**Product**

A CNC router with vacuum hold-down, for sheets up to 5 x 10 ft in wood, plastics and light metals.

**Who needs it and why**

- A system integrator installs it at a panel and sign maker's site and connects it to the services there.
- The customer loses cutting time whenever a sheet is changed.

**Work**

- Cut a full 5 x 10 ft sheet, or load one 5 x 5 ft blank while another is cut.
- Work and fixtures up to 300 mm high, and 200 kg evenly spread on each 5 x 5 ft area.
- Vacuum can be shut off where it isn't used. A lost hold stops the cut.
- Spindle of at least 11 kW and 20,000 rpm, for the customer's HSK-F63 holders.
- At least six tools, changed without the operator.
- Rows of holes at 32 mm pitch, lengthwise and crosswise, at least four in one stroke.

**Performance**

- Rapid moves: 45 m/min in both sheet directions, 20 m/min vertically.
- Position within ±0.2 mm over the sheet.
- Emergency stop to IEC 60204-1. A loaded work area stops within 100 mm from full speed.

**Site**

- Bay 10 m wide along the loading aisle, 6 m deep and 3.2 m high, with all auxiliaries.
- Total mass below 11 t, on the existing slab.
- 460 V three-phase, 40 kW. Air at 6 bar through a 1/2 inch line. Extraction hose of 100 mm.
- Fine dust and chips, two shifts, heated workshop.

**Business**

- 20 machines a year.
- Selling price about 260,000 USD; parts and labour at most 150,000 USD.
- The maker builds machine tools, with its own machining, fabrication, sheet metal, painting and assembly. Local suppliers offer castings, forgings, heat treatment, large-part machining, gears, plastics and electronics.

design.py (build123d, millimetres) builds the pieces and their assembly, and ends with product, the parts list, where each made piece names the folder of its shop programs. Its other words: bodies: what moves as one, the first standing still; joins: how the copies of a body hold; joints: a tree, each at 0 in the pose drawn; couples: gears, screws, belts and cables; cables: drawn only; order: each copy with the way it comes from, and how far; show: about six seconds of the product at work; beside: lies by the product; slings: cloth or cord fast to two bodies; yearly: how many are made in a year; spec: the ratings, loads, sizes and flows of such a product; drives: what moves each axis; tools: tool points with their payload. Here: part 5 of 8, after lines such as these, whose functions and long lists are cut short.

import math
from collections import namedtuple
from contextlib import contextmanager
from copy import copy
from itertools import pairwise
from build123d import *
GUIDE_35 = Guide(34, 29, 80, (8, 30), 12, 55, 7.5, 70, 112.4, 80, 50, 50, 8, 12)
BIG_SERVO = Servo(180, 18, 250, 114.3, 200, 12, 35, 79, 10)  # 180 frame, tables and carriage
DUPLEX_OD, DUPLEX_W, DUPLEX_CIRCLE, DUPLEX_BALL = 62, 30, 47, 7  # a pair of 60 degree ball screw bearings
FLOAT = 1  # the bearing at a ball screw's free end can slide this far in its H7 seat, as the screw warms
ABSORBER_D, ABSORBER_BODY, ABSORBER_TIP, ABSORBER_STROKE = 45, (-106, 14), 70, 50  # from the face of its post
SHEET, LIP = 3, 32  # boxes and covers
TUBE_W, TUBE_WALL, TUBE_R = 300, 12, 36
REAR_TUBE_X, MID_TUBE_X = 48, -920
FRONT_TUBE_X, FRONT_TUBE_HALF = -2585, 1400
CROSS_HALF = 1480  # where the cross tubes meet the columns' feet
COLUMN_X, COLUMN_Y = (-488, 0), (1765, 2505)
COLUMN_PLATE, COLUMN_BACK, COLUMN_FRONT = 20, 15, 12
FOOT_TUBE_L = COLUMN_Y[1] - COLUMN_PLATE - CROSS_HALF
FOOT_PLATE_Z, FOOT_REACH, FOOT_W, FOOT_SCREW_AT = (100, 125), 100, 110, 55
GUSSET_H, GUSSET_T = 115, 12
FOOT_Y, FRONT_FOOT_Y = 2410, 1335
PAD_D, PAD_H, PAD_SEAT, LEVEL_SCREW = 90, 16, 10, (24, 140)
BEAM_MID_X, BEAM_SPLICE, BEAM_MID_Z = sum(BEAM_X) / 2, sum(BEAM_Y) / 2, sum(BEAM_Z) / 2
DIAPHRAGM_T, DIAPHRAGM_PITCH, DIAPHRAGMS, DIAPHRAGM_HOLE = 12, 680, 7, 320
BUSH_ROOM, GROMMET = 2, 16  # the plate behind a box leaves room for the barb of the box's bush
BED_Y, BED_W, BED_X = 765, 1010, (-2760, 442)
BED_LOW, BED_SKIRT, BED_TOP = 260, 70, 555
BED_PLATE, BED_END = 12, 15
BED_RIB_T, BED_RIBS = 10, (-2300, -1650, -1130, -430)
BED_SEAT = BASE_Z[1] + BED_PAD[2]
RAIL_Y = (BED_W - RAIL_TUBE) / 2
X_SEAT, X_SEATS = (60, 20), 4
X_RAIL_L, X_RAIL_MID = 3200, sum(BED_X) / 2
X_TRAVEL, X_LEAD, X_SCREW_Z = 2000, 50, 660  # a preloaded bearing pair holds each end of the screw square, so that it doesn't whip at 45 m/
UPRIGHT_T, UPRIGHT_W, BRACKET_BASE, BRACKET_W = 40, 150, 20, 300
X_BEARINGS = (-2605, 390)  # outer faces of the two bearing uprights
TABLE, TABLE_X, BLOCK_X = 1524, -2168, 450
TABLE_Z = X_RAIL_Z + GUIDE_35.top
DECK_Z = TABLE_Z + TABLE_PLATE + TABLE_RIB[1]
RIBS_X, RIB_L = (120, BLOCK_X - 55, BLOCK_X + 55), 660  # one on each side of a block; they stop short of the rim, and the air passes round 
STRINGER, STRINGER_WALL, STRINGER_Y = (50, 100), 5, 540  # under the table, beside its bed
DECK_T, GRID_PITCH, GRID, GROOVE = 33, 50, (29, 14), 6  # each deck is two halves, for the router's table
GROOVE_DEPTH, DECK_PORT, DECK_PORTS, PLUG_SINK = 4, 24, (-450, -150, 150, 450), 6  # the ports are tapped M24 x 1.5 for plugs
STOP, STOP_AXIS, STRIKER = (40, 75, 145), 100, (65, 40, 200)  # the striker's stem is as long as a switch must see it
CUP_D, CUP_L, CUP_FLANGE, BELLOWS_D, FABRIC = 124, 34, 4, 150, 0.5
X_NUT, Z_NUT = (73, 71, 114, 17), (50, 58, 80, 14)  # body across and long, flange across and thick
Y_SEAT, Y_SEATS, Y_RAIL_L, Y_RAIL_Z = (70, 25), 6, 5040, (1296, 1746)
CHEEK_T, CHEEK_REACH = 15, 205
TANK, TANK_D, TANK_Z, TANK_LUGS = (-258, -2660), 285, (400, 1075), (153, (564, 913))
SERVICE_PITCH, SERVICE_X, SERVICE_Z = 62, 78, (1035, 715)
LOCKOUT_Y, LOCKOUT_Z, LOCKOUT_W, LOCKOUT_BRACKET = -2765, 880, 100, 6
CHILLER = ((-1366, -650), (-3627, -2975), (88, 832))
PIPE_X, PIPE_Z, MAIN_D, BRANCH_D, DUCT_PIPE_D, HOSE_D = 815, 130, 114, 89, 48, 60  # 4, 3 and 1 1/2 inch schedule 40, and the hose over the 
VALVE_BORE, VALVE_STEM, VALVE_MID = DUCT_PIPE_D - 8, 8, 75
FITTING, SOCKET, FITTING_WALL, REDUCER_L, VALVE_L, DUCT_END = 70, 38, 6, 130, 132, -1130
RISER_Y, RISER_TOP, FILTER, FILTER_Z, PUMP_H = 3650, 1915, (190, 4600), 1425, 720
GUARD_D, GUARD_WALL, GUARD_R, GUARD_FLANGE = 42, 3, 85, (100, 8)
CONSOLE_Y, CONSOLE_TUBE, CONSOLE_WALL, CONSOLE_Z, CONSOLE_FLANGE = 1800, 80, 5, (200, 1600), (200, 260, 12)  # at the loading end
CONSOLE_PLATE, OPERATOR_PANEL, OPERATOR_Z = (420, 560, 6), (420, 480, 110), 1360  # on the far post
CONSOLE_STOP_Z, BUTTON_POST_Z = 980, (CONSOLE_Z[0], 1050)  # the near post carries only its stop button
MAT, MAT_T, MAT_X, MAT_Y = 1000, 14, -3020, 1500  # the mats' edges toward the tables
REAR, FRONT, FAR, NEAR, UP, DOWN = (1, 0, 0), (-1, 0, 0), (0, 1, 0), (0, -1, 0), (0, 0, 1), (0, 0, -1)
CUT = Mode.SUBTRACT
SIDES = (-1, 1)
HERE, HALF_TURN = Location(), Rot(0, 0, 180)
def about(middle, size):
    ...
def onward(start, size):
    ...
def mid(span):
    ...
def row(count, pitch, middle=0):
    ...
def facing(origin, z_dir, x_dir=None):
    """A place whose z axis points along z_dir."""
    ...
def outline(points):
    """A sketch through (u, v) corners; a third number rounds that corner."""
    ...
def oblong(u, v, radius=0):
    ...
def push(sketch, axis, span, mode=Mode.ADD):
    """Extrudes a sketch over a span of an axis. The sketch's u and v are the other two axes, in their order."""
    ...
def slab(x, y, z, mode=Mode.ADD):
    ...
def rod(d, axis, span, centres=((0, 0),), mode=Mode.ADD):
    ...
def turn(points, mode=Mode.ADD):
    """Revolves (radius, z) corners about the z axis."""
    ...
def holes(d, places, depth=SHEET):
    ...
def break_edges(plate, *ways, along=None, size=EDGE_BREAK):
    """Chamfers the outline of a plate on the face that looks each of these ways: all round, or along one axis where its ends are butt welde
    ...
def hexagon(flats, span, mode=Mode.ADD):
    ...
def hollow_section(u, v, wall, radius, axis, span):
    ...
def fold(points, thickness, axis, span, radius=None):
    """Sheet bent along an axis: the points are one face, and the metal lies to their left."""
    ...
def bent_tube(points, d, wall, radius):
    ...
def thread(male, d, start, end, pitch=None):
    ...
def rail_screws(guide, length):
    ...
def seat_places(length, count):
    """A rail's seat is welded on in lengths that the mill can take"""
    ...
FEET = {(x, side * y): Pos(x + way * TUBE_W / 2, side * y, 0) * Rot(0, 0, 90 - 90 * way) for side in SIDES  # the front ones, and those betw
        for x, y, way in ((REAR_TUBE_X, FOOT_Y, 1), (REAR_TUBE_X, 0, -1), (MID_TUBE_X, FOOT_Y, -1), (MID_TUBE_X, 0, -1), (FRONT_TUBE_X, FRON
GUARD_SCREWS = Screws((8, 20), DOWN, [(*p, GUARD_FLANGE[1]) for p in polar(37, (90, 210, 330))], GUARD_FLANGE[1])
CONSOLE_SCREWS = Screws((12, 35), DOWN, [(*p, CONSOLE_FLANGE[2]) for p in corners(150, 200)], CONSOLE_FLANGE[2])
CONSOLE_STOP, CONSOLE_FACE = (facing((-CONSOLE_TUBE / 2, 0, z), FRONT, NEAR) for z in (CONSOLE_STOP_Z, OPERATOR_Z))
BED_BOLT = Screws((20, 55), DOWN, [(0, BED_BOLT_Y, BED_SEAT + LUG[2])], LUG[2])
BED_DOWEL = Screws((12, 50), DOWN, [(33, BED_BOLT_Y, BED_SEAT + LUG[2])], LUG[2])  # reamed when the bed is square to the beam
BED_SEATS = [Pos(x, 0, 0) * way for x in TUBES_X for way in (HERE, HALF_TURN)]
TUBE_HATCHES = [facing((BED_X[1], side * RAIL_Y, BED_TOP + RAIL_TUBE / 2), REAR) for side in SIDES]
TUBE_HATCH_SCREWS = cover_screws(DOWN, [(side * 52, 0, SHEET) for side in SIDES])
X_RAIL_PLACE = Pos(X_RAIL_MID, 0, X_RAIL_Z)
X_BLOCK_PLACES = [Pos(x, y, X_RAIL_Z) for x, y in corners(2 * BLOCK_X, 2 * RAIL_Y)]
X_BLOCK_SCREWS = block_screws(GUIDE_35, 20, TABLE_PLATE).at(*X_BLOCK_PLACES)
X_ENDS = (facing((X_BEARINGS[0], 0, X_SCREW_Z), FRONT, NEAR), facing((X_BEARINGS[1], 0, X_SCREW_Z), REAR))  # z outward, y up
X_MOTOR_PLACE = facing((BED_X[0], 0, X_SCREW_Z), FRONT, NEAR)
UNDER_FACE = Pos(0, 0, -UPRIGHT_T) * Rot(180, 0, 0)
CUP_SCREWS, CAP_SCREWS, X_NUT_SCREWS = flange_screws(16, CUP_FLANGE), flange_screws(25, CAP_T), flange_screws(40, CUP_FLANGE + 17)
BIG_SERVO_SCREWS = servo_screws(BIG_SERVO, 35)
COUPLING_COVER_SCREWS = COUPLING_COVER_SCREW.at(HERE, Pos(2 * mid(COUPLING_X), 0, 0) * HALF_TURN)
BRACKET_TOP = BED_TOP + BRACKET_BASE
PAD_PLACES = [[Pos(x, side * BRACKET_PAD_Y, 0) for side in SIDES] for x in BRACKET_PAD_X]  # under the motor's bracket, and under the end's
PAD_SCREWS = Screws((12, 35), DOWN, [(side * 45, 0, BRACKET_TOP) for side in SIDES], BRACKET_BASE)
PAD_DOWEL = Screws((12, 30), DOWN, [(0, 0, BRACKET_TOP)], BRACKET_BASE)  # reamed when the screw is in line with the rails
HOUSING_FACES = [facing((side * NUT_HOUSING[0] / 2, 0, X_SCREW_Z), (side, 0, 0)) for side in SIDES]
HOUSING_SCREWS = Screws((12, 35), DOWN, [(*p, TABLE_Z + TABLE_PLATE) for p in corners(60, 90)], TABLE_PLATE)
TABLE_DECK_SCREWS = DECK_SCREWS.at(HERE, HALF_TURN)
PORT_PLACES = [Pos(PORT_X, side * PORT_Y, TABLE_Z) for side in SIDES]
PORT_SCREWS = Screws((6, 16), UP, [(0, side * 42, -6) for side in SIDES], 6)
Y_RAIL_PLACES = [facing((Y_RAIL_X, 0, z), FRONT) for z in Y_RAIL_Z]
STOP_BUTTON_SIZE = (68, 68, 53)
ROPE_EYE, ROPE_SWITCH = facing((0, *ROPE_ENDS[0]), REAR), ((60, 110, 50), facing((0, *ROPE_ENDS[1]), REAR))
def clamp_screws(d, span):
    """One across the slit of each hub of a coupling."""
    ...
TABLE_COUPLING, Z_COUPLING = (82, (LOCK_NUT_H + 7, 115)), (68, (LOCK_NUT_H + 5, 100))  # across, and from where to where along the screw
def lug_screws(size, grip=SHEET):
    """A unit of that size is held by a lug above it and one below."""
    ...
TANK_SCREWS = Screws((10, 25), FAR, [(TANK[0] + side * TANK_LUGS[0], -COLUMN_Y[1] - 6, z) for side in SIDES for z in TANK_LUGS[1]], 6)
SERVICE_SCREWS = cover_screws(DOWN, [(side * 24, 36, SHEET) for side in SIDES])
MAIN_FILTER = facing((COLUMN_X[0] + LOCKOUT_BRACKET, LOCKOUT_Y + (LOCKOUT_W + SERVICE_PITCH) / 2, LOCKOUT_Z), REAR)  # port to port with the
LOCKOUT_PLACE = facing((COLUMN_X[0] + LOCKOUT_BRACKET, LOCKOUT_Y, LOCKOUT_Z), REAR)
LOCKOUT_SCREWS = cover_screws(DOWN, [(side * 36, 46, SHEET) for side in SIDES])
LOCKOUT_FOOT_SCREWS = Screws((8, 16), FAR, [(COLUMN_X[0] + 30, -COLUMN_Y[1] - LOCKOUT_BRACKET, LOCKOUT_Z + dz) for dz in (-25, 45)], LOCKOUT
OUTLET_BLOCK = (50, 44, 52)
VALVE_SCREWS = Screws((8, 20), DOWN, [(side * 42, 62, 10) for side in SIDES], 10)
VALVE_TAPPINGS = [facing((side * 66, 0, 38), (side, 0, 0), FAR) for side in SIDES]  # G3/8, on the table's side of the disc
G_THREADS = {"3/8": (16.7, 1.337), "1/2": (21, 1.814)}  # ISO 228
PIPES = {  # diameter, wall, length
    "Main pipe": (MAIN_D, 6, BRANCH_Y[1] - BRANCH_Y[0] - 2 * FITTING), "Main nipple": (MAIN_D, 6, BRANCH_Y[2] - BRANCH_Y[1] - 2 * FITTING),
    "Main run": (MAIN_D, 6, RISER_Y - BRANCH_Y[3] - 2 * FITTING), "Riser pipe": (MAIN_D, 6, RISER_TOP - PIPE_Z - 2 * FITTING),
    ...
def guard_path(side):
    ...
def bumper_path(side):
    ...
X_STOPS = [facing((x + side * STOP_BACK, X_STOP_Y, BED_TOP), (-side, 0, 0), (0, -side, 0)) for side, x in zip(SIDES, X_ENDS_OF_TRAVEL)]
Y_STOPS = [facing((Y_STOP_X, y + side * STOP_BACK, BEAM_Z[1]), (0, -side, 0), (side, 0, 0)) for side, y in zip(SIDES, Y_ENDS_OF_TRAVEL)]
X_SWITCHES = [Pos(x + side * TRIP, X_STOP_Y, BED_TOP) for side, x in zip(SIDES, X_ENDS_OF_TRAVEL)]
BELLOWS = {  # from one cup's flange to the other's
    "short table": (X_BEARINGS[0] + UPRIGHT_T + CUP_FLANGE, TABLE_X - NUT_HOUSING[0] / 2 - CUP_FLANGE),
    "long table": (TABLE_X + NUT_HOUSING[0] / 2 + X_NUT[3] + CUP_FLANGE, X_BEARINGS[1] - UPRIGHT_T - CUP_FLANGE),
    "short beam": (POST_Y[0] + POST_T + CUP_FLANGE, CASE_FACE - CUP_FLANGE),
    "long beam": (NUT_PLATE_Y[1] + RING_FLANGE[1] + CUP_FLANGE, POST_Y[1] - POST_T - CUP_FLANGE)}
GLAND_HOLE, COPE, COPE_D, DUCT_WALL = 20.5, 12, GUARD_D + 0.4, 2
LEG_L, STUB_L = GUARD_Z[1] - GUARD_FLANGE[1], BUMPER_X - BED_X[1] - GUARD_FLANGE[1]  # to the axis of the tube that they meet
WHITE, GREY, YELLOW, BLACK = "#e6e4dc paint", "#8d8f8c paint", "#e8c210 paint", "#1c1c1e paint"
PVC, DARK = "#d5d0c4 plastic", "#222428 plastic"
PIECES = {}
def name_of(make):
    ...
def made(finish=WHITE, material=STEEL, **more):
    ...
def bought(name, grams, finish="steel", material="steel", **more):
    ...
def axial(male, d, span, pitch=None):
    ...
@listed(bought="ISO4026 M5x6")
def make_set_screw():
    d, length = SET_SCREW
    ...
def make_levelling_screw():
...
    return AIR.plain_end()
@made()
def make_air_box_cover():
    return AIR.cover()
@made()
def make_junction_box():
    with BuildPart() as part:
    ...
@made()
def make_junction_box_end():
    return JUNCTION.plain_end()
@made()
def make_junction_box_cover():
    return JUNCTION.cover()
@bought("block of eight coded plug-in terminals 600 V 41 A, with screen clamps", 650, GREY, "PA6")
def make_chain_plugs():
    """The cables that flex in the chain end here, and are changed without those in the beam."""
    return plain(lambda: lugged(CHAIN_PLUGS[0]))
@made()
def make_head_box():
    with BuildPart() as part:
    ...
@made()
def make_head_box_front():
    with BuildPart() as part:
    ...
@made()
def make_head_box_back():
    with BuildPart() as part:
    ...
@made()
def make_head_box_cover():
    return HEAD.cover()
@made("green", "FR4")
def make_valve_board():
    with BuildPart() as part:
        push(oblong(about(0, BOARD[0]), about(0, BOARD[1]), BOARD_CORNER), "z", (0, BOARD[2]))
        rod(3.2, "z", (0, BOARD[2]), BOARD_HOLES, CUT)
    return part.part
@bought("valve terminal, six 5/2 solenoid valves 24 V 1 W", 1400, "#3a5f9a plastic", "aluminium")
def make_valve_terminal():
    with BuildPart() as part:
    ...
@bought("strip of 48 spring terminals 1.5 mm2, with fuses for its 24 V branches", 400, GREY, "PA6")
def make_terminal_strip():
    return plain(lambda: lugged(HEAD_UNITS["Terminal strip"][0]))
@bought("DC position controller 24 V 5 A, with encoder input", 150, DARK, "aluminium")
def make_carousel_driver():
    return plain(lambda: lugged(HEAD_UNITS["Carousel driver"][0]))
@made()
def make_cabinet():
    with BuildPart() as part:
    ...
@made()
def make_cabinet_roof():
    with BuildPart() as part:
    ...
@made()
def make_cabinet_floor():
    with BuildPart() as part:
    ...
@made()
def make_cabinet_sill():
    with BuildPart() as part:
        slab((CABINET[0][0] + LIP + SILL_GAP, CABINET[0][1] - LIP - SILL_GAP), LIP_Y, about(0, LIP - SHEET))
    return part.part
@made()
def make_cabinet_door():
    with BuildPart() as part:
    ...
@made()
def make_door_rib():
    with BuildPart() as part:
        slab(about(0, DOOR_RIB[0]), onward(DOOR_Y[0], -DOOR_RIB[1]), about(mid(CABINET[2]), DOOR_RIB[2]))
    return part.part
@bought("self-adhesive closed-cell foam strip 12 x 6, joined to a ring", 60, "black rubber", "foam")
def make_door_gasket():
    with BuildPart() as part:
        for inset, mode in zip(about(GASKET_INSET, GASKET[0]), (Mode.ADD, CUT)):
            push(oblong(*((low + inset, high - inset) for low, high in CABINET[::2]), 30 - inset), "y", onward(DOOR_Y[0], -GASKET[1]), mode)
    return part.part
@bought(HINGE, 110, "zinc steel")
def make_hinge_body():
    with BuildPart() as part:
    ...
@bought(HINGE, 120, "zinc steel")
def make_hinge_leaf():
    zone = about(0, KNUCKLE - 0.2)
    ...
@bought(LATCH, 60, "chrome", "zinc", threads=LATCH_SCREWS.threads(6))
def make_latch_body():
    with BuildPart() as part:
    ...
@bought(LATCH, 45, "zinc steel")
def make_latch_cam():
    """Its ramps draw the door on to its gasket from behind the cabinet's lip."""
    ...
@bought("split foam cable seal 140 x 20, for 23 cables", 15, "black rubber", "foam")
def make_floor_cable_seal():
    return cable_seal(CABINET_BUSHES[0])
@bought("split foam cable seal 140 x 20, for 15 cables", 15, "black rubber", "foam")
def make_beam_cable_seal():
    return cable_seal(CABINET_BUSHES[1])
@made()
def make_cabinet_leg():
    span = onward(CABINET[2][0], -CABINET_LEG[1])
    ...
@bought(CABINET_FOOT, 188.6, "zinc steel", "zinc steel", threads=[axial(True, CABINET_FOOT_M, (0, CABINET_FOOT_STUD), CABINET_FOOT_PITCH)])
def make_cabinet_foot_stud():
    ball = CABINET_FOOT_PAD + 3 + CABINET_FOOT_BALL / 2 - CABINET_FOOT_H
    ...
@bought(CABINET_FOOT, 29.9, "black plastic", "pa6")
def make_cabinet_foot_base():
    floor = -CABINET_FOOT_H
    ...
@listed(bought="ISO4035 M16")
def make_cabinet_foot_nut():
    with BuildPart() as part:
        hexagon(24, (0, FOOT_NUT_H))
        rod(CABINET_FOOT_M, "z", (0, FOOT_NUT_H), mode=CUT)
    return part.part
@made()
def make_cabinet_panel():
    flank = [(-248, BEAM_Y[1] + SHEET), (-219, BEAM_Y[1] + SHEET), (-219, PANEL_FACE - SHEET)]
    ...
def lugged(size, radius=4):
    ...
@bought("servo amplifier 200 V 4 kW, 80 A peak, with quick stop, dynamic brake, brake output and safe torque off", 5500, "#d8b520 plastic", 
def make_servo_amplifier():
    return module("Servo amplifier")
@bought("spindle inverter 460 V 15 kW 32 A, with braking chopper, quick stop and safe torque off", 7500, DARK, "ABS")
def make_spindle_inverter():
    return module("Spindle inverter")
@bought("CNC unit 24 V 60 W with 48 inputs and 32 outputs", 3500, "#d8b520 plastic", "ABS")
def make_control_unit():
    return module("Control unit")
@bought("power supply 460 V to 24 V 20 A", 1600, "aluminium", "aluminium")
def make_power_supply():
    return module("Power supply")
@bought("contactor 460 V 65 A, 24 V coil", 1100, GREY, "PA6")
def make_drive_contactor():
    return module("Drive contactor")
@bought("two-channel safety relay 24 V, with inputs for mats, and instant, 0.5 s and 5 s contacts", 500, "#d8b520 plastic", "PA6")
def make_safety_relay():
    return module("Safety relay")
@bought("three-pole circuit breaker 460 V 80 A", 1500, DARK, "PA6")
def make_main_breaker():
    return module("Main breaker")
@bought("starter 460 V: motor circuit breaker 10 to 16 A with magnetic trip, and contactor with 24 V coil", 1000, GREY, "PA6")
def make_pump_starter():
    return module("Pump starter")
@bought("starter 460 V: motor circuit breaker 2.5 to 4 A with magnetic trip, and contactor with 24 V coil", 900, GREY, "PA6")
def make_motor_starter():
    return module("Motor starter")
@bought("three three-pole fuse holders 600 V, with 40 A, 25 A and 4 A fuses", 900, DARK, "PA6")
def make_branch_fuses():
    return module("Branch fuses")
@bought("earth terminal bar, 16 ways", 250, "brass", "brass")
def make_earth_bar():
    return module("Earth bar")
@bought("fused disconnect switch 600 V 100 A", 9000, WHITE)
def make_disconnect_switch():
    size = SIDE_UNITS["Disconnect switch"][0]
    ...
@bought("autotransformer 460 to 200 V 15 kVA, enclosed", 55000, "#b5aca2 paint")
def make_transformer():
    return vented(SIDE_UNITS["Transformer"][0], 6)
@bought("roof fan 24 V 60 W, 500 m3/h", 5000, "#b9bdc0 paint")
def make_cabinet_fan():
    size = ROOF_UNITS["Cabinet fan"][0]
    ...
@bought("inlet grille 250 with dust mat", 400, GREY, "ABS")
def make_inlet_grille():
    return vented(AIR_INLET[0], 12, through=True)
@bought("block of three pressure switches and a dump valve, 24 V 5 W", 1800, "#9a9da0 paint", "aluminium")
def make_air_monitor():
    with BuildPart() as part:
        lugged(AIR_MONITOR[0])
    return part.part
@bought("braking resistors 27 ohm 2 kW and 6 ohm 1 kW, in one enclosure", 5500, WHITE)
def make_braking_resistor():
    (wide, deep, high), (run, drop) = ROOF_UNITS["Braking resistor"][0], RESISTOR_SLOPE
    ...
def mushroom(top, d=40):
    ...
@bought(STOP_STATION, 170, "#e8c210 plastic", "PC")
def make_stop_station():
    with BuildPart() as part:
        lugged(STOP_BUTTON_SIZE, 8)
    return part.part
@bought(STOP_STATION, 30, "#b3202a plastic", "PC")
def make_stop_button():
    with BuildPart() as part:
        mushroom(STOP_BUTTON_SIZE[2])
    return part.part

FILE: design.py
@bought("rope-pull stop switch, two break contacts 24 V", 450, GREY, "zinc")
def make_rope_switch():
    with BuildPart() as part:
        lugged(ROPE_SWITCH[0])
        rod(14, "z", onward(ROPE_SWITCH[0][2], 30))
    return part.part


@bought("eye bolt DIN 580 M8", 60, "zinc steel", threads=[axial(True, 8, (0, -13))])
def make_rope_eye():
    with BuildPart() as part:
        turn([(0, -13), (4, -13), (4, 0), (10, 0), (10, 6), (0, 6)])
        with Locations(facing((0, 0, 19), FAR)):
            Torus(14, 4)
    return part.part


# ---------------------------------------------------------------- pieces: air and coolant
TANK_PORTS = [(TANK[0] - 25, TANK[1] - TANK_D / 2 - 22, z) for z in (730, 530)]
TANK_INLETS = [(TANK[0] - TANK_D / 2 - 22, TANK[1] + y, 520) for y in (10, 40)]


@bought("air receiver 38 litre 11 bar, with lugs, relief valve and drain", 19000, WHITE)
def make_air_receiver():
    radius, (low, high) = TANK_D / 2, TANK_Z
    with BuildPart() as part:
        with BuildSketch(Plane.XZ):
            with Locations((0, low + 75), (0, high - 75)):
                Ellipse(radius, 75)
            add(oblong((-radius, radius), (low + 75, high - 75)))
            split(bisect_by=Plane.YZ)
        revolve(axis=Axis.Z)
        for z in (low + 95, high - 95):
            rod(TANK_D + 3, "z", about(z, 8))  # weld seams
        for d, span in ((48, (high - 5, high + 8)), (24, (high, high + 30)), (22, (low - 100, low + 5)), (32, (low - 85, low - 50)), (26, (low - 160, low - 100))):
            rod(d, "z", span)
        back = -COLUMN_Y[1] - TANK[1]
        for z in TANK_LUGS[1]:
            push(oblong(about(0, 2 * TANK_LUGS[0] + 50), about(z, 52), 22), "y", (back - 6, back))
            slab(about(0, 200), (80, back - 6), about(z, 52))
        for x, y, z in TANK_PORTS:
            rod(26, "y", (y - TANK[1], -100), [(x - TANK[0], z)])
        for x, y, z in TANK_INLETS:
            rod(26, "x", (x - TANK[0], -100), [(y - TANK[1], z)])
        TANK_SCREWS.at(Pos(-TANK[0], -TANK[1], 0)).clear()
    return part.part


REGULATOR, AIR_FILTER, SERVICE_OUT = "filter regulator 1/2 inch 10 bar, with gauge", "air line filter 1/2 inch 10 bar", 31
NECK_D, NECK, NECK_PITCH = 30, (15, 25), 1.5  # bowls and bonnets screw into their heads
NECK_THREAD = [axial(True, NECK_D, NECK, NECK_PITCH)]
HEAD_THREADS = [thread(False, NECK_D, *((0, side * y, SERVICE_OUT) for y in NECK), NECK_PITCH) for side in SIDES]


def service_body():
    slab(about(0, SERVICE_PITCH - 2), (-25, 44), (0, SHEET))
    push(oblong(about(0, SERVICE_PITCH - 2), (SHEET, 2 * SERVICE_OUT - SHEET), 8), "y", about(0, 50))
    rod(28, "x", about(0, SERVICE_PITCH), [(0, SERVICE_OUT)])
    rod(NECK_D, "y", (-NECK[1], 2 - NECK[0]), [(0, SERVICE_OUT)], CUT)
    SERVICE_SCREWS.clear()


@bought(REGULATOR, 450, "#9a9da0 paint", "aluminium", threads=HEAD_THREADS)
def make_regulator():
    with BuildPart() as part:
        service_body()
        rod(NECK_D, "y", (NECK[0] - 2, NECK[1]), [(0, SERVICE_OUT)], CUT)
        rod(44, "z", onward(2 * SERVICE_OUT - SHEET, 24))  # gauge
        rod(38, "z", onward(2 * SERVICE_OUT + 19, 2), mode=CUT)
    return part.part


@bought(AIR_FILTER, 350, "#9a9da0 paint", "aluminium", threads=HEAD_THREADS[:1])
def make_filter_head():
    with BuildPart() as part:
        service_body()
        rod(20, "y", (25, 50), [(0, SERVICE_OUT)])
    return part.part


def bowl():
    with BuildPart() as part:
        turn([(0, NECK[0]), (NECK_D / 2, NECK[0]), (NECK_D / 2, NECK[1]), (24, NECK[1]), (24, 125, 10), (4, 125), (4, 145), (0, 145)])
    return part.part


@bought(AIR_FILTER, 110, DARK, "PC", threads=NECK_THREAD)
def make_filter_bowl():
    return bowl()


@bought(REGULATOR, 110, DARK, "PC", threads=NECK_THREAD)
def make_regulator_bowl():
    return bowl()


@bought(REGULATOR, 45, DARK, "PA6", threads=NECK_THREAD)
def make_regulator_knob():
    with BuildPart() as part:
        turn([(0, NECK[0]), (NECK_D / 2, NECK[0]), (NECK_D / 2, NECK[1]), (17, NECK[1]), (17, 85, 3), (0, 85)])
    return part.part


OUTLET_SPIGOT = 14


@bought("bulkhead outlet block 1/2 inch, with push-in port for 10 mm tube", 260, DARK, "aluminium")
def make_outlet_block():
    with BuildPart() as part:
        lugged(OUTLET_BLOCK)
        rod(GROMMET - 1, "z", (-OUTLET_SPIGOT, 0))
        rod(26, "z", onward(OUTLET_BLOCK[2], 12))  # test port
    return part.part


def folded_lockout_bracket():
    x, y = COLUMN_X[0], -COLUMN_Y[1]
    with BuildPart() as part:
        fold([(x + 48, y), (x, y), (x, LOCKOUT_Y - 50)], LOCKOUT_BRACKET, "z", (LOCKOUT_Z - 45, LOCKOUT_Z + 62))
        LOCKOUT_FOOT_SCREWS.clear()
        LOCKOUT_SCREWS.at(LOCKOUT_PLACE).tap(LOCKOUT_BRACKET)
        SERVICE_SCREWS.at(MAIN_FILTER).tap(LOCKOUT_BRACKET)
    return part.part


@made()
def make_lockout_bracket():
    with BuildPart() as part:
        add(folded_lockout_bracket())
        break_edges(part, UP, DOWN)
    return part.part


LOCKOUT = "lockout and exhaust valve 1/2 inch, with inlet coupler"
INLET = (-85, -210, 28)  # the end of the coupler, from the valve's seat


@bought(LOCKOUT, 900, YELLOW, "aluminium")
def make_lockout_valve():
    with BuildPart() as part:
        slab(about(0, 96), (-36, 56), (0, SHEET))
        push(oblong(about(0, LOCKOUT_W), about(0, 72), 6), "z", (0, 2 * INLET[2]))
        rod(44, "y", (36, 56), [(0, INLET[2])])
        LOCKOUT_SCREWS.clear()
    return part.part


@bought(LOCKOUT, 30, "#b3202a plastic", "PA6")
def make_lockout_knob():
    with BuildPart() as part:
        mushroom(56, 46)
    return part.part


@bought(LOCKOUT, 350, "brass", "brass")
def make_air_coupler():
    x, y, z = INLET
    with BuildPart() as part:
        bent_tube([(-LOCKOUT_W / 2, 0, z), (x, 0, z), (x, y, z)], 22, 5, 16)
        rod(36, "y", (-115, -55), [(x, z)])
        rod(12, "y", (-115, -55), [(x, z)], CUT)
    return part.part


COOLER = "water chiller 460 V 2 kW with pump, tank and flow switch"
CHILLER_PORTS = ((-3572, 783), (-3524, 783), (-3560, 322), (-3560, 136))
CHILLER_SCREWS, CHILLER_KNOCK_OUT = ((-3005, 595), (-3005, 508), (-3029, 780), (-3597, 551), (-3597, 744)), (-3040, 143)


@bought(COOLER, 105000, "stainless steel", "stainless steel")
def make_chiller():
    (x0, x1), (y0, y1), (z0, z1) = CHILLER
    with BuildPart() as part:
        slab(*CHILLER)
        fillet(part.edges().filter_by(Axis.Z) + part.edges().group_by(Axis.Z)[-1], 8)
        with Locations(*[(x1, y, z) for y in row(4, 96, -3225) for z in row(11, 17, 721)]):
            Box(12, 86, 10, mode=CUT)
        with Locations(*[(x, y0, z) for x in row(6, 86, -1068) for z in row(15, 17, 463)]):
            Box(76, 12, 10, mode=CUT)
        slab(about(-1064, 146), about(y0, 40), about(240, 40), CUT)  # handle
        for y in (y0 + 42, y1 - 42):
            slab(about(x1, 4), about(y, 3), (z0, z1 - 20), CUT)  # seams of the side panel
        for x in (x0 + 42, x1 - 42):
            slab(about(x, 3), about(y0, 4), (z0, z1 - 20), CUT)
        rod(26, "x", onward(x1, 30), CHILLER_PORTS)
        rod(10, "x", onward(x1, 3), CHILLER_SCREWS)
        rod(30, "x", onward(x1, -2), [CHILLER_KNOCK_OUT], CUT)
    return part.part


@bought(COOLER, 450, DARK, "PA6")
def make_chiller_castor():
    with BuildPart() as part:
        slab(about(0, 60), about(0, 50), onward(CHILLER[2][0], -5))
        push(outline([(-25, CHILLER[2][0] - 5), (25, CHILLER[2][0] - 5), (28, 30, 10), (4, 24, 8)]), "y", about(0, 36))
        rod(70, "y", about(0, 26), [(15, 35)])
    return part.part


@bought(COOLER, 40, DARK, "PA6")
def make_chiller_cap():
    with BuildPart() as part:
        turn([(0, 0), (45, 0), (45, 6, 2), (0, 6)])
        slab(about(0, 60), about(0, 10), (6, 16))
    return part.part


# ---------------------------------------------------------------- pieces: vacuum line
def pipe(name):
    d, wall, length = PIPES[name]
    return ring(d - 2 * wall, d, length)


@made(PVC, "PVC")
def make_main_pipe():
    return pipe("Main pipe")


@made(PVC, "PVC")
def make_main_nipple():
    return pipe("Main nipple")


@made(PVC, "PVC")
def make_main_run():
    return pipe("Main run")


@made(PVC, "PVC")
def make_riser_pipe():
    return pipe("Riser pipe")


@made(PVC, "PVC")
def make_top_pipe():
    return pipe("Top pipe")


@made(PVC, "PVC")
def make_drop_pipe():
    return pipe("Drop pipe")


@made(PVC, "PVC")
def make_filter_pipe():
    return pipe("Filter pipe")


@made(PVC, "PVC")
def make_pump_pipe():
    return pipe("Pump pipe")


@made(PVC, "PVC")
def make_branch_pipe():
    return pipe("Branch pipe")


@made(PVC, "PVC")
def make_corner_pipe():
    return pipe("Corner pipe")


@made(PVC, "PVC")
def make_table_pipe():
    return pipe("Table pipe")


CEMENT = 0.1  # play of a solvent weld socket


def socket(d, axis, bottom, way, centre=(0, 0)):
    span = onward(bottom, way * SOCKET)
    rod(d + 2 * FITTING_WALL + 4, axis, span, [centre])
    rod(d + CEMENT, axis, span, [centre], CUT)


@bought("PVC elbow 4 inch, schedule 40", 900, PVC, "PVC")
def make_pipe_elbow():
    with BuildPart() as part:
        bent_tube([(FITTING, 0, 0), (0, 0, 0), (0, 0, FITTING)], MAIN_D + 2 * FITTING_WALL, 2 * FITTING_WALL, FITTING - 3)
        for axis in "xz":
            socket(MAIN_D, axis, FITTING, 1)
    return part.part


@bought("PVC reducing tee 4 x 4 x 3 inch, schedule 40", 1200, PVC, "PVC")
def make_pipe_tee():
    with BuildPart() as part:
        for grow, mode in ((2 * FITTING_WALL, Mode.ADD), (-2 * FITTING_WALL, CUT)):
            rod(MAIN_D + grow, "y", (-FITTING, FITTING), mode=mode)
            rod(BRANCH_D + grow, "x", (-FITTING, 0), mode=mode)
        for side in SIDES:
            socket(MAIN_D, "y", side * FITTING, side)
        socket(BRANCH_D, "x", -FITTING, -1)
    return part.part


@bought("PVC spigot reducer 4 x 3 inch, schedule 40", 600, PVC, "PVC")
def make_pipe_reducer():
    big, small = MAIN_D / 2, BRANCH_D / 2
    with BuildPart() as part:
        turn([(big - 6, 0), (big, 0), (big, SOCKET + 15), (big + 8, SOCKET + 15), (big + 8, REDUCER_L - 25), (small + 8, REDUCER_L), (small - 6, REDUCER_L),
              (big - 6, REDUCER_L - 40)])
        socket(BRANCH_D, "z", REDUCER_L, 1)
    return part.part


VALVE = "PVC union butterfly valve, 1 1/2 inch bore, 3 inch socket, two G3/8 tappings, with 24 V actuator"


@bought(VALVE, 2600, "#6e2530 plastic", "PVC", threads=[pipe_thread(False, "3/8", place, 14) for place in VALVE_TAPPINGS])
def make_vacuum_valve():
    with BuildPart() as part:
        push(oblong(about(0, 110), (-30, 78), 10), "z", (0, 10))
        for d, span in ((100, (0, VALVE_L)), (130, (45, 105))):
            rod(d, "z", span)
        rod(40, "y", (0, 150), [(0, VALVE_MID)])
        with Locations(*VALVE_TAPPINGS):
            rod(26, "z", (-30, 0))
        holes(G_THREADS["3/8"][0], VALVE_TAPPINGS, 14)
        holes(10, VALVE_TAPPINGS, 55)
        rod(VALVE_STEM + 0.1, "y", (-VALVE_BORE, 150), [(0, VALVE_MID)], CUT)
        socket(BRANCH_D, "z", VALVE_L, 1)
        rod(VALVE_BORE, "z", (0, VALVE_L), mode=CUT)
        rod(DUCT_PIPE_D + CEMENT, "z", (0, 30), mode=CUT)
        VALVE_SCREWS.clear()
    return part.part


@bought(VALVE, 1800, DARK, "PA6")
def make_valve_actuator():
    with BuildPart() as part:
        push(oblong(about(0, 130), about(VALVE_MID, 90), 12), "y", (150, 240))
        rod(44, "y", (240, 265), [(0, VALVE_MID)])
        rod(VALVE_STEM + 0.1, "y", (150, 190), [(0, VALVE_MID)], CUT)
    return part.part


@bought(VALVE, 120, "stainless steel", "stainless steel")
def make_valve_disc():
    """It stands open, edge on to the flow."""
    with BuildPart() as part:
        with Locations((0, 0, VALVE_MID)):
            Sphere(VALVE_BORE / 2 - 0.1)
            Box(VALVE_STEM + 2, VALVE_BORE, VALVE_BORE, mode=Mode.INTERSECT)
        rod(VALVE_STEM, "y", (0.1 - VALVE_BORE, 189.9), [(0, VALVE_MID)])
    return part.part


TAPPED_UNIT = (30, 38)  # across and long


@bought("solenoid vent valve G3/8, 24 V 5 W, shut without power, with silencer", 260, "brass", "brass", threads=[pipe_thread(True, "3/8", HERE, 10)])
def make_vent_valve():
    with BuildPart() as part:
        rod(G_THREADS["3/8"][0], "z", (-10, 0))
        hexagon(22, (0, 10))
        push(oblong(about(0, TAPPED_UNIT[0]), about(0, TAPPED_UNIT[0]), 5), "z", (10, TAPPED_UNIT[1]))
    return part.part


@bought("vacuum switch G3/8, 24 V PNP, set to -0.5 bar", 90, "stainless steel", "stainless steel", threads=[pipe_thread(True, "3/8", HERE, 10)])
def make_vacuum_switch():
    with BuildPart() as part:
        rod(G_THREADS["3/8"][0], "z", (-10, 0))
        hexagon(22, (0, 10))
        rod(TAPPED_UNIT[0], "z", (10, TAPPED_UNIT[1]))
    return part.part


FILTER_OUTLET = PUMP_H + PIPES["Pump pipe"][2]


@bought("vacuum inlet filter 4 inch with paper element", 14000, "#4a4547 paint")
def make_vacuum_filter():
    with BuildPart() as part:
        turn([(0, FILTER_OUTLET), (60, FILTER_OUTLET), (60, 1090), (140, 1110), (140, 1345), (66, 1350), (66, FILTER_Z + 70, 12), (0, FILTER_Z + 70)])
        rod(296, "z", about(1135, 30))  # clamping band
        rod(MAIN_D + 8, "x", (0, FITTING), [(0, FILTER_Z)])
        socket(MAIN_D, "x", FITTING, 1, (0, FILTER_Z))
        socket(BRANCH_D, "z", FILTER_OUTLET, -1)
        rod(MAIN_D - 12, "x", (0, FITTING), [(0, FILTER_Z)], CUT)
        rod(BRANCH_D - 11, "z", (FILTER_OUTLET, FILTER_Z), mode=CUT)
    return part.part


@bought("dry vane vacuum pump 460 V 7.5 kW, 250 m3/h, with non-return and relief valves", 250000, "#2c2c30 paint", "cast iron")
def make_vacuum_pump():
    with BuildPart() as part:
        slab((-620, 440), about(0, 420), (0, 60))
        push(oblong((180, 440), about(0, 420), 20), "z", (60, PUMP_H))  # silencer
        rod(400, "x", (-180, 180), [(0, 255)])
        rod(280, "x", (-620, -180), [(0, 255)])  # motor
        rod(120, "z", (255, PUMP_H))
        socket(BRANCH_D, "z", PUMP_H, 1)
        rod(BRANCH_D - 11, "z", (300, PUMP_H), mode=CUT)
    return part.part

# ---------------------------------------------------------------- pieces: guards
def guard_tube(points):
    with BuildPart() as part:
        bent_tube(points, GUARD_D, GUARD_WALL, GUARD_R)
    return part.part


@made(YELLOW)
def make_near_guard():
    return guard_tube(guard_path(-1))


@made(YELLOW)
def make_far_guard():
    return guard_tube(guard_path(1))


@made(YELLOW)
def make_near_bumper():
    return guard_tube(bumper_path(-1))


@made(YELLOW)
def make_far_bumper():
    return guard_tube(bumper_path(1))


def coped_tube(length):
    """Its top is notched for a tube that crosses along x."""
    with BuildPart() as part:
        rod(GUARD_D, "z", (0, length - GUARD_D / 2 + COPE))
        rod(GUARD_D - 2 * GUARD_WALL, "z", (0, length), mode=CUT)
        rod(COPE_D, "x", about(0, 2 * GUARD_D), [(0, length)], CUT)
    return part.part


@made(YELLOW)
def make_guard_leg():
    return coped_tube(LEG_L)


@made(YELLOW)
def make_bumper_stub():
    return coped_tube(STUB_L)


@made(YELLOW)
def make_guard_flange():
    with BuildPart() as part:
        rod(GUARD_FLANGE[0], "z", (0, GUARD_FLANGE[1]))
        rod(16, "z", (0, GUARD_FLANGE[1]), mode=CUT)
        GUARD_SCREWS.clear()  # under a leg, these take the floor's anchors
    return part.part


@bought("tube plug for 42 x 3 tube, chromed", 30, "chrome", "ABS")
def make_bumper_plug():
    bore = GUARD_D - 2 * GUARD_WALL
    with BuildPart() as part:
        turn([(0, -18), (bore / 2 - 2, -18), (bore / 2 - 2, 0), (27, 0), (27, 9, 3), (0, 9)])
        for z in row(3, 5, -10):
            rod(bore + 0.08, "z", about(z, 1))  # ribs
    return part.part


# ---------------------------------------------------------------- pieces: the operator's end
CONSOLE_SECTION = (about(0, CONSOLE_TUBE), about(0, CONSOLE_TUBE), CONSOLE_WALL, 2 * CONSOLE_WALL)


@made(YELLOW)
def make_console_flange():
    wide, high, thick = CONSOLE_FLANGE
    with BuildPart() as part:
        push(oblong(about(0, wide), about(0, high), 10), "z", (0, thick))
        rod(30, "z", (0, thick), mode=CUT)  # vents the arm
        CONSOLE_SCREWS.clear()
    return part.part


@made(YELLOW)
def make_console_arm():
    with BuildPart() as part:
        hollow_section(*CONSOLE_SECTION, "z", (CONSOLE_FLANGE[2], CONSOLE_Y - CONSOLE_TUBE / 2 - FRONT_TUBE_HALF - TUBE_WALL))
    return part.part


def upright_post(span):
    with BuildPart() as part:
        hollow_section(*CONSOLE_SECTION, "z", span)
        lug_screws(STOP_BUTTON_SIZE).at(CONSOLE_STOP).tap(CONSOLE_WALL)
    return part.part


@made(YELLOW)
def make_button_post():
    return upright_post(BUTTON_POST_Z)


@made(YELLOW)
def make_console_post():
    return upright_post(CONSOLE_Z)


@made(YELLOW)
def make_console_plate():
    wide, high, thick = CONSOLE_PLATE
    with BuildPart() as part:
        push(oblong(about(0, wide), about(0, high), 10), "z", (0, thick))
        lug_screws(OPERATOR_PANEL).at(Pos(0, 0, thick)).tap(thick)
        break_edges(part, UP, DOWN)
    return part.part


@bought("tube plug for 80 x 80 x 5 tube", 45, DARK, "HDPE")
def make_console_plug():
    def square(size, radius):
        return oblong(about(0, size), about(0, size), radius)

    bore = CONSOLE_TUBE - 2 * CONSOLE_WALL
    with BuildPart() as part:
        push(square(CONSOLE_TUBE, 2 * CONSOLE_WALL), "z", (0, 5))
        push(square(bore - 4, CONSOLE_WALL), "z", (-18, 0))
        for z in row(3, 5, -10):
            push(square(bore + 0.08, CONSOLE_WALL + 0.04), "z", about(z, 1))  # ribs
        push(square(bore - 10, 3), "z", (-18, 0), CUT)
    return part.part


@bought("CNC operator panel 24 V 40 W: screen, keys, handwheel, and buttons for start, hold, reset and vacuum", 9000, GREY, "aluminium")
def make_operator_panel():
    face = OPERATOR_PANEL[2]
    with BuildPart() as part:
        lugged(OPERATOR_PANEL, 10)
        slab(about(0, 330), about(100, 230), onward(face, -2), CUT)  # screen
        with Locations((-50, -80, face)), GridLocations(24, 24, 10, 4):
            Box(18, 18, 6)
        rod(70, "z", onward(face, 22), [(135, -80)])  # handwheel
        rod(28, "z", onward(face, 12), [(x, -185) for x in row(7, 50)])
    return part.part


@bought("pressure-sensitive safety mat 1000 x 1000, four-wire, to ISO 13856-1", 17000, "black rubber", "rubber")
def make_safety_mat():
    with BuildPart() as part:
        slab(about(0, MAT), about(0, MAT), (0, MAT_T))
        chamfer(part.edges().group_by(Axis.Z)[-1], 3)
    return part.part


# ---------------------------------------------------------------- putting it together
PLACES, BODIES, JOINS, ORDER, GROUPS, SLINGS = {}, {"frame": []}, [], [], [], []
Stage = namedtuple("Stage", "body frame steps")
STAGES = [Stage("frame", Location(), ORDER)]


def heading(place, way):
    return [round(v, 4) for v in ((place * Pos(way)).position - place.position).normalized()]


def step(copies, way, travel, out=None):
    """The copies come from that way; out is a further move, in the machine's axes, that takes them into the open."""
    stage = STAGES[-1]
    way = heading(stage.frame, way)
    move = {"path": [[v * travel for v in way], list(out)]} if out else {"from": way, "travel": travel}
    stage.steps.append({"put": copies, **(move if stage.steps else {})})


@contextmanager
def on(frame=HERE, body=None):
    """What follows is placed in this frame, and moves with this body."""
    stage = STAGES[-1]
    STAGES.append(Stage(body or stage.body, stage.frame * frame, stage.steps))
    yield
    STAGES.pop()


@contextmanager
def group(name, way=UP, travel=150, out=None):
    """What follows is built aside, and then put in as one."""
    GROUPS.append(name)
    name, steps = f"{name} {GROUPS.count(name)}", []
    STAGES.append(STAGES[-1]._replace(steps=steps))
    yield
    STAGES.pop()
    step([f"@{name}"], way, travel, out)
    STAGES[-1].steps.insert(-1, {"group": name, "steps": steps})


def number(name, place=HERE, body=None):
    stage = STAGES[-1]
    PLACES.setdefault(name, []).append(stage.frame * place)
    numbered = f"{name}-{len(PLACES[name])}"
    BODIES.setdefault(body or stage.body, []).append(numbered)
    return numbered


def join(copies, others, kind):
    copies, others = ([c] if isinstance(c, str) else c for c in (copies, others))
    JOINS.extend([a, b, kind] for a in copies for b in others)


def put(make, *places, way=UP, travel=100, out=None, **joins):
    """One step: a copy at each place, each joined to the copies named."""
    copies = [number(name_of(make), place) for place in places or [HERE]]
    step(copies, way, travel, out)
    for kind, others in joins.items():
        join(copies, others, kind)
    return copies if len(copies) > 1 else copies[0]


def unit(*parts, way=UP, travel=100, out=None):
    """One step for the parts of a bought unit, each as (piece, place, body)."""
    copies = [number(name_of(make), *rest) for make, *rest in parts]
    step(copies, way, travel, out)
    return copies

def fit(name, norm, places, travel, out=None, press=()):
    """Standard parts, each from the way that its z axis points."""
    PIECES[name] = {"bought": norm}
    for way in sorted({tuple(heading(place, UP)) for place in places}):
        copies = [number(name, place) for place in places if tuple(heading(place, UP)) == way]
        step(copies, way, travel, out)
        join(copies, press, "press")


def fit_washers(d, places, travel, out=None):
    fit(f"Washer M{d}", f"ISO7089 M{d}", places, travel, out)


def fit_nuts(d, places, travel, out=None):
    fit(f"Nut M{d}", f"ISO4032 M{d}", places, travel, out)


def clinch(sheet, patterns, out=None):
    fit("Clinch nut", "CLINCH M6", [place for screws in patterns for place in screws.behind(SHEET)], 30, out, sheet)


def drive(screws, out=None, lift=2):
    size, travel = f"M{screws.d}x{screws.length}", screws.length + lift
    if screws.washer:
        fit_washers(screws.d, [place * Pos(0, 0, -screws.washer) for place in screws.places], travel, out)
    fit(f"{screws.kind} {size}", f"{'ISO4762' if screws.kind == 'Screw' else 'ISO7380'} {size}", screws.places, travel, out)


def pin(dowels, *hosts, out=None):
    """Each dowel is pressed into the pieces named for it."""
    size = f"{dowels.d}x{dowels.length}"
    for place, pieces in zip(dowels.places, hosts, strict=True):
        fit(f"Dowel {size}", f"ISO2338 {size}", [place * Pos(0, 0, -dowels.length)], dowels.length + 2, out, pieces)


def from_behind(place, thickness=SHEET):
    return place * Pos(0, 0, -thickness) * Rot(180, 0, 0)


def line(make, place, travel=40, out=None, **joins):
    """A bush or a grommet, pushed into its hole."""
    put(make, place, way=heading(place, UP), travel=travel, out=out, **joins)


def fasten(make, screws, *places, way=UP, travel=60, **screw_way):
    """A piece and its screws, at each place."""
    copies = []
    for place in places or [HERE]:
        with on(place):
            copies.append(put(make, way=way, travel=travel))
            drive(screws, **screw_way)
    return copies if len(copies) > 1 else copies[0]


def weld_feet(tube, x, *ys):
    for y in ys:
        with on(FEET[x, y]):
            plate = put(make_foot_plate, way=REAR, weld=tube)
            put(make_foot_gusset, *[Pos(0, side * (FOOT_W - GUSSET_T) / 2, FOOT_PLATE_Z[1]) for side in SIDES], way=REAR, weld=[tube, plate])


BED_PADS = {}


def weld_pads(tube, x):
    for side in SIDES:
        BED_PADS.setdefault(side, []).extend(put(make_bed_pad, *[Pos(x, side * BED_Y, 0) * way for way in (HERE, HALF_TURN)], weld=tube))


def weld_base():
    with group("base"):
        rear = put(make_rear_cross_tube)
        feet = {side: put(make_rear_foot_tube, Pos(REAR_TUBE_X, side * (CROSS_HALF + FOOT_TUBE_L / 2), 0), weld=rear) for side in SIDES}
        inner = {side: put(make_column_inner_plate, Pos(0, side * (COLUMN_Y[0] + COLUMN_PLATE / 2), 0), weld=feet[side]) for side in SIDES}
        toes = {side: put(make, way=FRONT, weld=inner[side]) for side, make in zip(SIDES, (make_near_foot_tube, make_far_foot_tube))}
        middle = put(make_middle_cross_tube, weld=list(toes.values()))
        tops = {}
        for side, make_back, make_face in zip(SIDES, (make_near_column_back, make_far_column_back), (make_near_column_face, make_far_column_face)):
            back = put(make_back, way=REAR, weld=[inner[side], feet[side]])
            front = put(make_column_front, Pos(0, side * mid(COLUMN_Y), 0), weld=inner[side])
            tops[side] = [inner[side], back, front, put(make_face, way=(0, side, 0), weld=[feet[side], toes[side], back, front])]
        for x, tube, ends in ((REAR_TUBE_X, rear, feet), (MID_TUBE_X, middle, toes)):
            weld_feet(tube, x, 0)
            weld_pads(tube, x)
            for side in SIDES:
                weld_feet(ends[side], x, side * FOOT_Y)
    return tops


def weld_stops(places, under):
    for place, plate in zip(places, under):
        put(make_stop_post, place, weld=plate)


def fit_stops(places, switches, out=None):
    put(make_travel_switch, *switches, travel=300)
    for place in places:
        with on(place * Pos(0, STOP_AXIS, 0)):
            unit((make_shock_absorber,), (make_absorber_plunger,), travel=5 - ABSORBER_BODY[0], out=out)


def weld_beam(column_tops):
    with group("beam"):
        floors = [put(make_near_beam_floor)]
        floors.append(put(make_far_beam_floor, weld=floors[0]))
        walls = [put(make_diaphragm, Pos(0, y, 0), weld=floors[y > BEAM_SPLICE]) for y in row(DIAPHRAGMS, DIAPHRAGM_PITCH, BEAM_SPLICE)]
        halves, webs = (walls[:DIAPHRAGMS // 2 + 1], walls[DIAPHRAGMS // 2 + 1:]), []
        for makes in ((make_near_front_web, make_far_front_web), (make_near_rear_web, make_far_rear_web)):
            webs.append([put(make, travel=600, weld=[floor, *half]) for make, floor, half in zip(makes, floors, halves)])
            join(*webs[-1], "weld")
        roofs = [put(make, weld=list(pair)) for make, pair in zip((make_near_beam_roof, make_far_beam_roof), zip(*webs))]
        join(*roofs, "weld")
        for k, (make, way) in enumerate(((make_near_beam_end, NEAR), (make_far_beam_end, FAR))):
            put(make, way=way, weld=[floors[k], roofs[k], webs[0][k], webs[1][k]])
        for along in seat_places(Y_RAIL_L, Y_SEATS):
            put(make_beam_rail_seat, *[place * along for place in Y_RAIL_PLACES], way=FRONT, weld=webs[0][along.position.X > BEAM_SPLICE])
        weld_stops(Y_STOPS, roofs)
    for floor, side in zip(floors, SIDES):
        join(floor, column_tops[side], "weld")


def weld_trestle():
    with group("front trestle", FRONT):
        tube = put(make_front_cross_tube)
        for side in SIDES:
            put(make_tube_cap, Pos(FRONT_TUBE_X, side * (FRONT_TUBE_HALF + TUBE_WALL / 2), 0), way=(0, side, 0), weld=tube)
        weld_feet(tube, FRONT_TUBE_X, -FRONT_FOOT_Y, FRONT_FOOT_Y)
        weld_pads(tube, FRONT_TUBE_X)


def weld_bed(base_pads):
    """Gives the pads for the two bearing brackets, each with the plate under it."""
    with group("bed", UP, BED_SEAT - BED_SKIRT + 30, (-3400, 0, 0)):
        top = put(make_bed_top)
        sides = put(make_bed_side, *[Pos(0, side * (BED_W - BED_PLATE) / 2, 0) for side in SIDES], way=DOWN, weld=top)
        put(make_bed_rib, *[Pos(x, 0, 0) for x in BED_RIBS], way=DOWN, travel=500, weld=[top, *sides])
        tubes = put(make_rail_tube, *[Pos(0, side * RAIL_Y, 0) for side in SIDES], weld=top)
        put(make_bed_front_end, way=FRONT, weld=[top, *sides, *tubes])
        put(make_bed_rear_end, way=REAR, weld=[top, *sides, *tubes])
        lugs = [None] * len(BED_SEATS)
        for k, side in enumerate(SIDES):
            put(make_table_rail_seat, *[Pos(0, side * RAIL_Y, 0) * X_RAIL_PLACE * along for along in seat_places(X_RAIL_L, X_SEATS)], weld=tubes[k])
            lugs[1 - k::2] = put(make_bed_lug, *BED_SEATS[1 - k::2], way=(0, side, 0), weld=sides[k])
        weld_stops(X_STOPS, [[top, tubes[1]]] * 2)
        pads = [[[pad, top] for pad in put(make_bracket_pad, *places, weld=top)] for places in PAD_PLACES]
    drive(BED_BOLT.at(*BED_SEATS))
    pin(BED_DOWEL.at(*BED_SEATS), *zip(lugs, base_pads))
    return pads


def level():
    spots = [place * Pos(FOOT_SCREW_AT, 0, 0) for place in FEET.values()]
    for way in (FRONT, REAR):
        put(make_levelling_screw, *[spot * Pos(0, 0, PAD_SEAT + LEVEL_SCREW[1]) for spot in spots if tuple(heading(spot, REAR)) == way], travel=BED_SEAT + 20,
            out=Vector(way) * 3200)
    put(make_levelling_nut, *[spot * Pos(0, 0, FOOT_PLATE_Z[0] - 12) for spot in spots], way=DOWN, travel=90)
    put(make_levelling_pad, *spots, way=DOWN, travel=10)


def fit_rails(make, guide, length, places, out=None):
    fasten(make, rail_screws(guide, length), *places, out=out, lift=guide.sink + 3)


def fit_screw_bearing(body, floats=False):
    """In the frame of the housing's outer face."""
    cap, proud = (make_floating_cap, FLOAT) if floats else (make_bearing_cap, 0)
    spot = Pos(0, 0, proud - DUPLEX_W)
    unit((make_duplex_inner, spot, body), (make_duplex_outer, spot), travel=110)
    with on(body=body):
        put(make_lock_nut, Pos(0, 0, proud), travel=80)
    fasten(cap, CAP_SCREWS, travel=80)


def fit_servo(servo, case, rotor, screws, body):
    copies = unit((case,), (rotor, HERE, body), travel=90)
    drive(screws)
    for make, place in zip((make_power_plug, make_encoder_plug), socket_places(servo)):
        put(make, place, way=REAR, travel=30)
    return copies


def pull_on_bellows(make, place, body, cup, way, travel):
    """A hose clamp is slipped on each collar, and one collar is clamped on the moving cup. Gives the bellows and its other clamp."""
    name = name_of(make).lower().removesuffix(" bellows")
    collars = [place * Pos(0, 0, -CUP_FLANGE), place * Pos(0, 0, BELLOWS[name][1] - BELLOWS[name][0] + CUP_FLANGE) * Rot(180, 0, 0)]
    with group("bellows", way, travel):
        pleats = put(make, place)
        clips = [unit((make_bellows_clamp, collar * Rot(0, 0, 30), its), way=heading(collar, DOWN), travel=40)[0]
                 for collar, its in zip(collars[::round(sum(way))], (body, None))]
    SLINGS.append([pleats, STAGES[-1].body, body])
    clamp_collar(pleats, clips[0], cup)
    return pleats, clips[1]


def clamp_collar(pleats, clip, cup):
    join(pleats, cup, "press")
    join(clip, [pleats, cup], "clamp")


COUPLES, DRIVES, JOINTS = [], [], []


def joint(name, kind, base, moves, at, axis, travel=None, **more):
    JOINTS.append({"name": name, "type": kind, "on": base, "moves": moves, "at": list(at), "axis": list(axis), **({"range": list(travel)} if travel else {}),
                   **more})


def screw_drive(name, by, torque, lead, rpm, **more):
    """A motor's rated torque through a ball screw of 90 per cent efficiency; lead is the travel for one turn of the motor."""
    force = round(torque * 2 * math.pi / lead * 1000 * 0.9, -1)
    DRIVES.append({"joint": name, "by": by, "rated": force, "peak": 3 * force, "speed": round(lead * rpm / 60), **more})


def build_table_drive(table, turning, pads):
    bases = []
    with group("table drive", travel=200):
        nut_face = Pos(TABLE_X, 0, 0) * HOUSING_FACES[1]
        screw, nut = unit((make_table_screw, X_ENDS[0], turning), (make_table_nut, nut_face, table))
        with on(Pos(TABLE_X, 0, 0), table):
            put(make_nut_housing, way=FRONT, travel=600)
            cups = [fasten(make_bellows_cup, CUP_SCREWS, HOUSING_FACES[0], travel=520),
                    put(make_bellows_cup, HOUSING_FACES[1] * Pos(0, 0, X_NUT[3]), way=REAR, travel=2600)]
            drive(X_NUT_SCREWS.at(HOUSING_FACES[1]))
        for end, cup, make, name, way in zip(X_ENDS, cups, (make_short_table_bellows, make_long_table_bellows), ("short table", "long table"), (FRONT, REAR)):
            collar = pull_on_bellows(make, facing((BELLOWS[name][0], 0, X_SCREW_Z), REAR), table, cup, way, 2600)
            with group("bearing bracket", way):
                base = put(make_motor_bracket_base if way == FRONT else make_end_bracket_base)
                bases.append(base)
                upright = put(make_bearing_upright, end, weld=base)
                offsets = [side * (UPRIGHT_W - CHEEK_T) / 2 for side in SIDES]
                if way == FRONT:
                    plate = put(make_motor_plate, X_MOTOR_PLACE, weld=base)
                    put(make_motor_bracket_cheek, *[Pos(0, y, 0) for y in offsets], weld=[base, upright, plate])
                else:
                    put(make_end_bracket_gusset, *[Pos(X_BEARINGS[1], y, BRACKET_TOP) for y in offsets], weld=[base, upright])
                clamp_collar(*collar, fasten(make_bellows_cup, CUP_SCREWS, end * UNDER_FACE))
            with on(end):
                fit_screw_bearing(turning, floats=way == REAR)
        with on(X_ENDS[0], turning):
            hub = put(make_table_coupling, travel=140, clamp=screw)
        with on(X_MOTOR_PLACE):
            motor = fit_servo(BIG_SERVO, make_table_motor, make_table_motor_rotor, BIG_SERVO_SCREWS, turning)
        join(hub, motor[1], "clamp")
        with on(X_ENDS[0], turning):
            drive(clamp_screws(*TABLE_COUPLING), (0, 0, 100))
        fasten(make_coupling_cover, COUPLING_COVER_SCREWS, travel=120)
    for base, places, under in zip(bases, PAD_PLACES, pads):
        drive(PAD_SCREWS.at(*places))
        pin(PAD_DOWEL.at(*places), *[[base, *pieces] for pieces in under])
    COUPLES.append({"follows": turning, "drive": table, "ratio": -360 / X_LEAD, "between": [screw, nut], "unit": True})
    screw_drive(table, motor, 19, X_LEAD, 900)  # the amplifier's limit


def build_table():
    with group("table"):
        plate = put(make_table_plate)
        ends = [put(make_table_end_bar, place, weld=plate) for place in (HERE, HALF_TURN)]
        put(make_table_side_bar, HERE, HALF_TURN, weld=[plate, *ends])
        divider = put(make_zone_divider, weld=[plate, *ends])
        put(make_table_rib, *[Pos(side * x, 0, 0) * way for x in RIBS_X for side in SIDES for way in (HERE, HALF_TURN)], weld=[plate, divider])
        put(make_table_stringer, *[Pos(0, side * STRINGER_Y, 0) for side in SIDES], way=DOWN, weld=plate)
        put(make_table_striker, way=DOWN, weld=plate)
        for place in PORT_PLACES:
            fasten(make_table_elbow, PORT_SCREWS, place, way=DOWN)
    for screws in (X_BLOCK_SCREWS, HOUSING_SCREWS):  # these pass through the floor of the vacuum chamber, and are set in sealant
        drive(screws)
    for place in (HERE, HALF_TURN):
        with group("deck", travel=60):
            put(make_grid_deck, place)
            put(make_deck_seal, place, way=DOWN, travel=10)
            put(make_port_plug, *[place * Pos(x, DECK_PORT_Y, DECK_Z + DECK_T - PLUG_SINK) for x in DECK_PORTS[1:]], travel=25)
    drive(TABLE_DECK_SCREWS)


def fit_table(k, y, pads):
    table, turning = f"table {k}", f"table screw {k}"
    joint(table, "slide", "frame", table, (TABLE_X, y, TABLE_Z), REAR, (0, X_TRAVEL))
    joint(turning, "hinge", "frame", turning, (X_BEARINGS[0], y, X_SCREW_Z), REAR)
    fasten(make_rail_tube_cover, TUBE_HATCH_SCREWS, *TUBE_HATCHES)
    fit_stops(X_STOPS, X_SWITCHES, (0, 0, 300))
    fit_rails(make_table_rail, GUIDE_35, X_RAIL_L, [Pos(0, side * RAIL_Y, 0) * X_RAIL_PLACE for side in SIDES], (-X_RAIL_L, 0, 0))
    with on(Pos(TABLE_X, 0, 0), table):
        put(make_table_block, *X_BLOCK_PLACES, way=FRONT, travel=1100)
    build_table_drive(table, turning, pads)
    with on(Pos(TABLE_X, 0, 0), table):
        build_table()
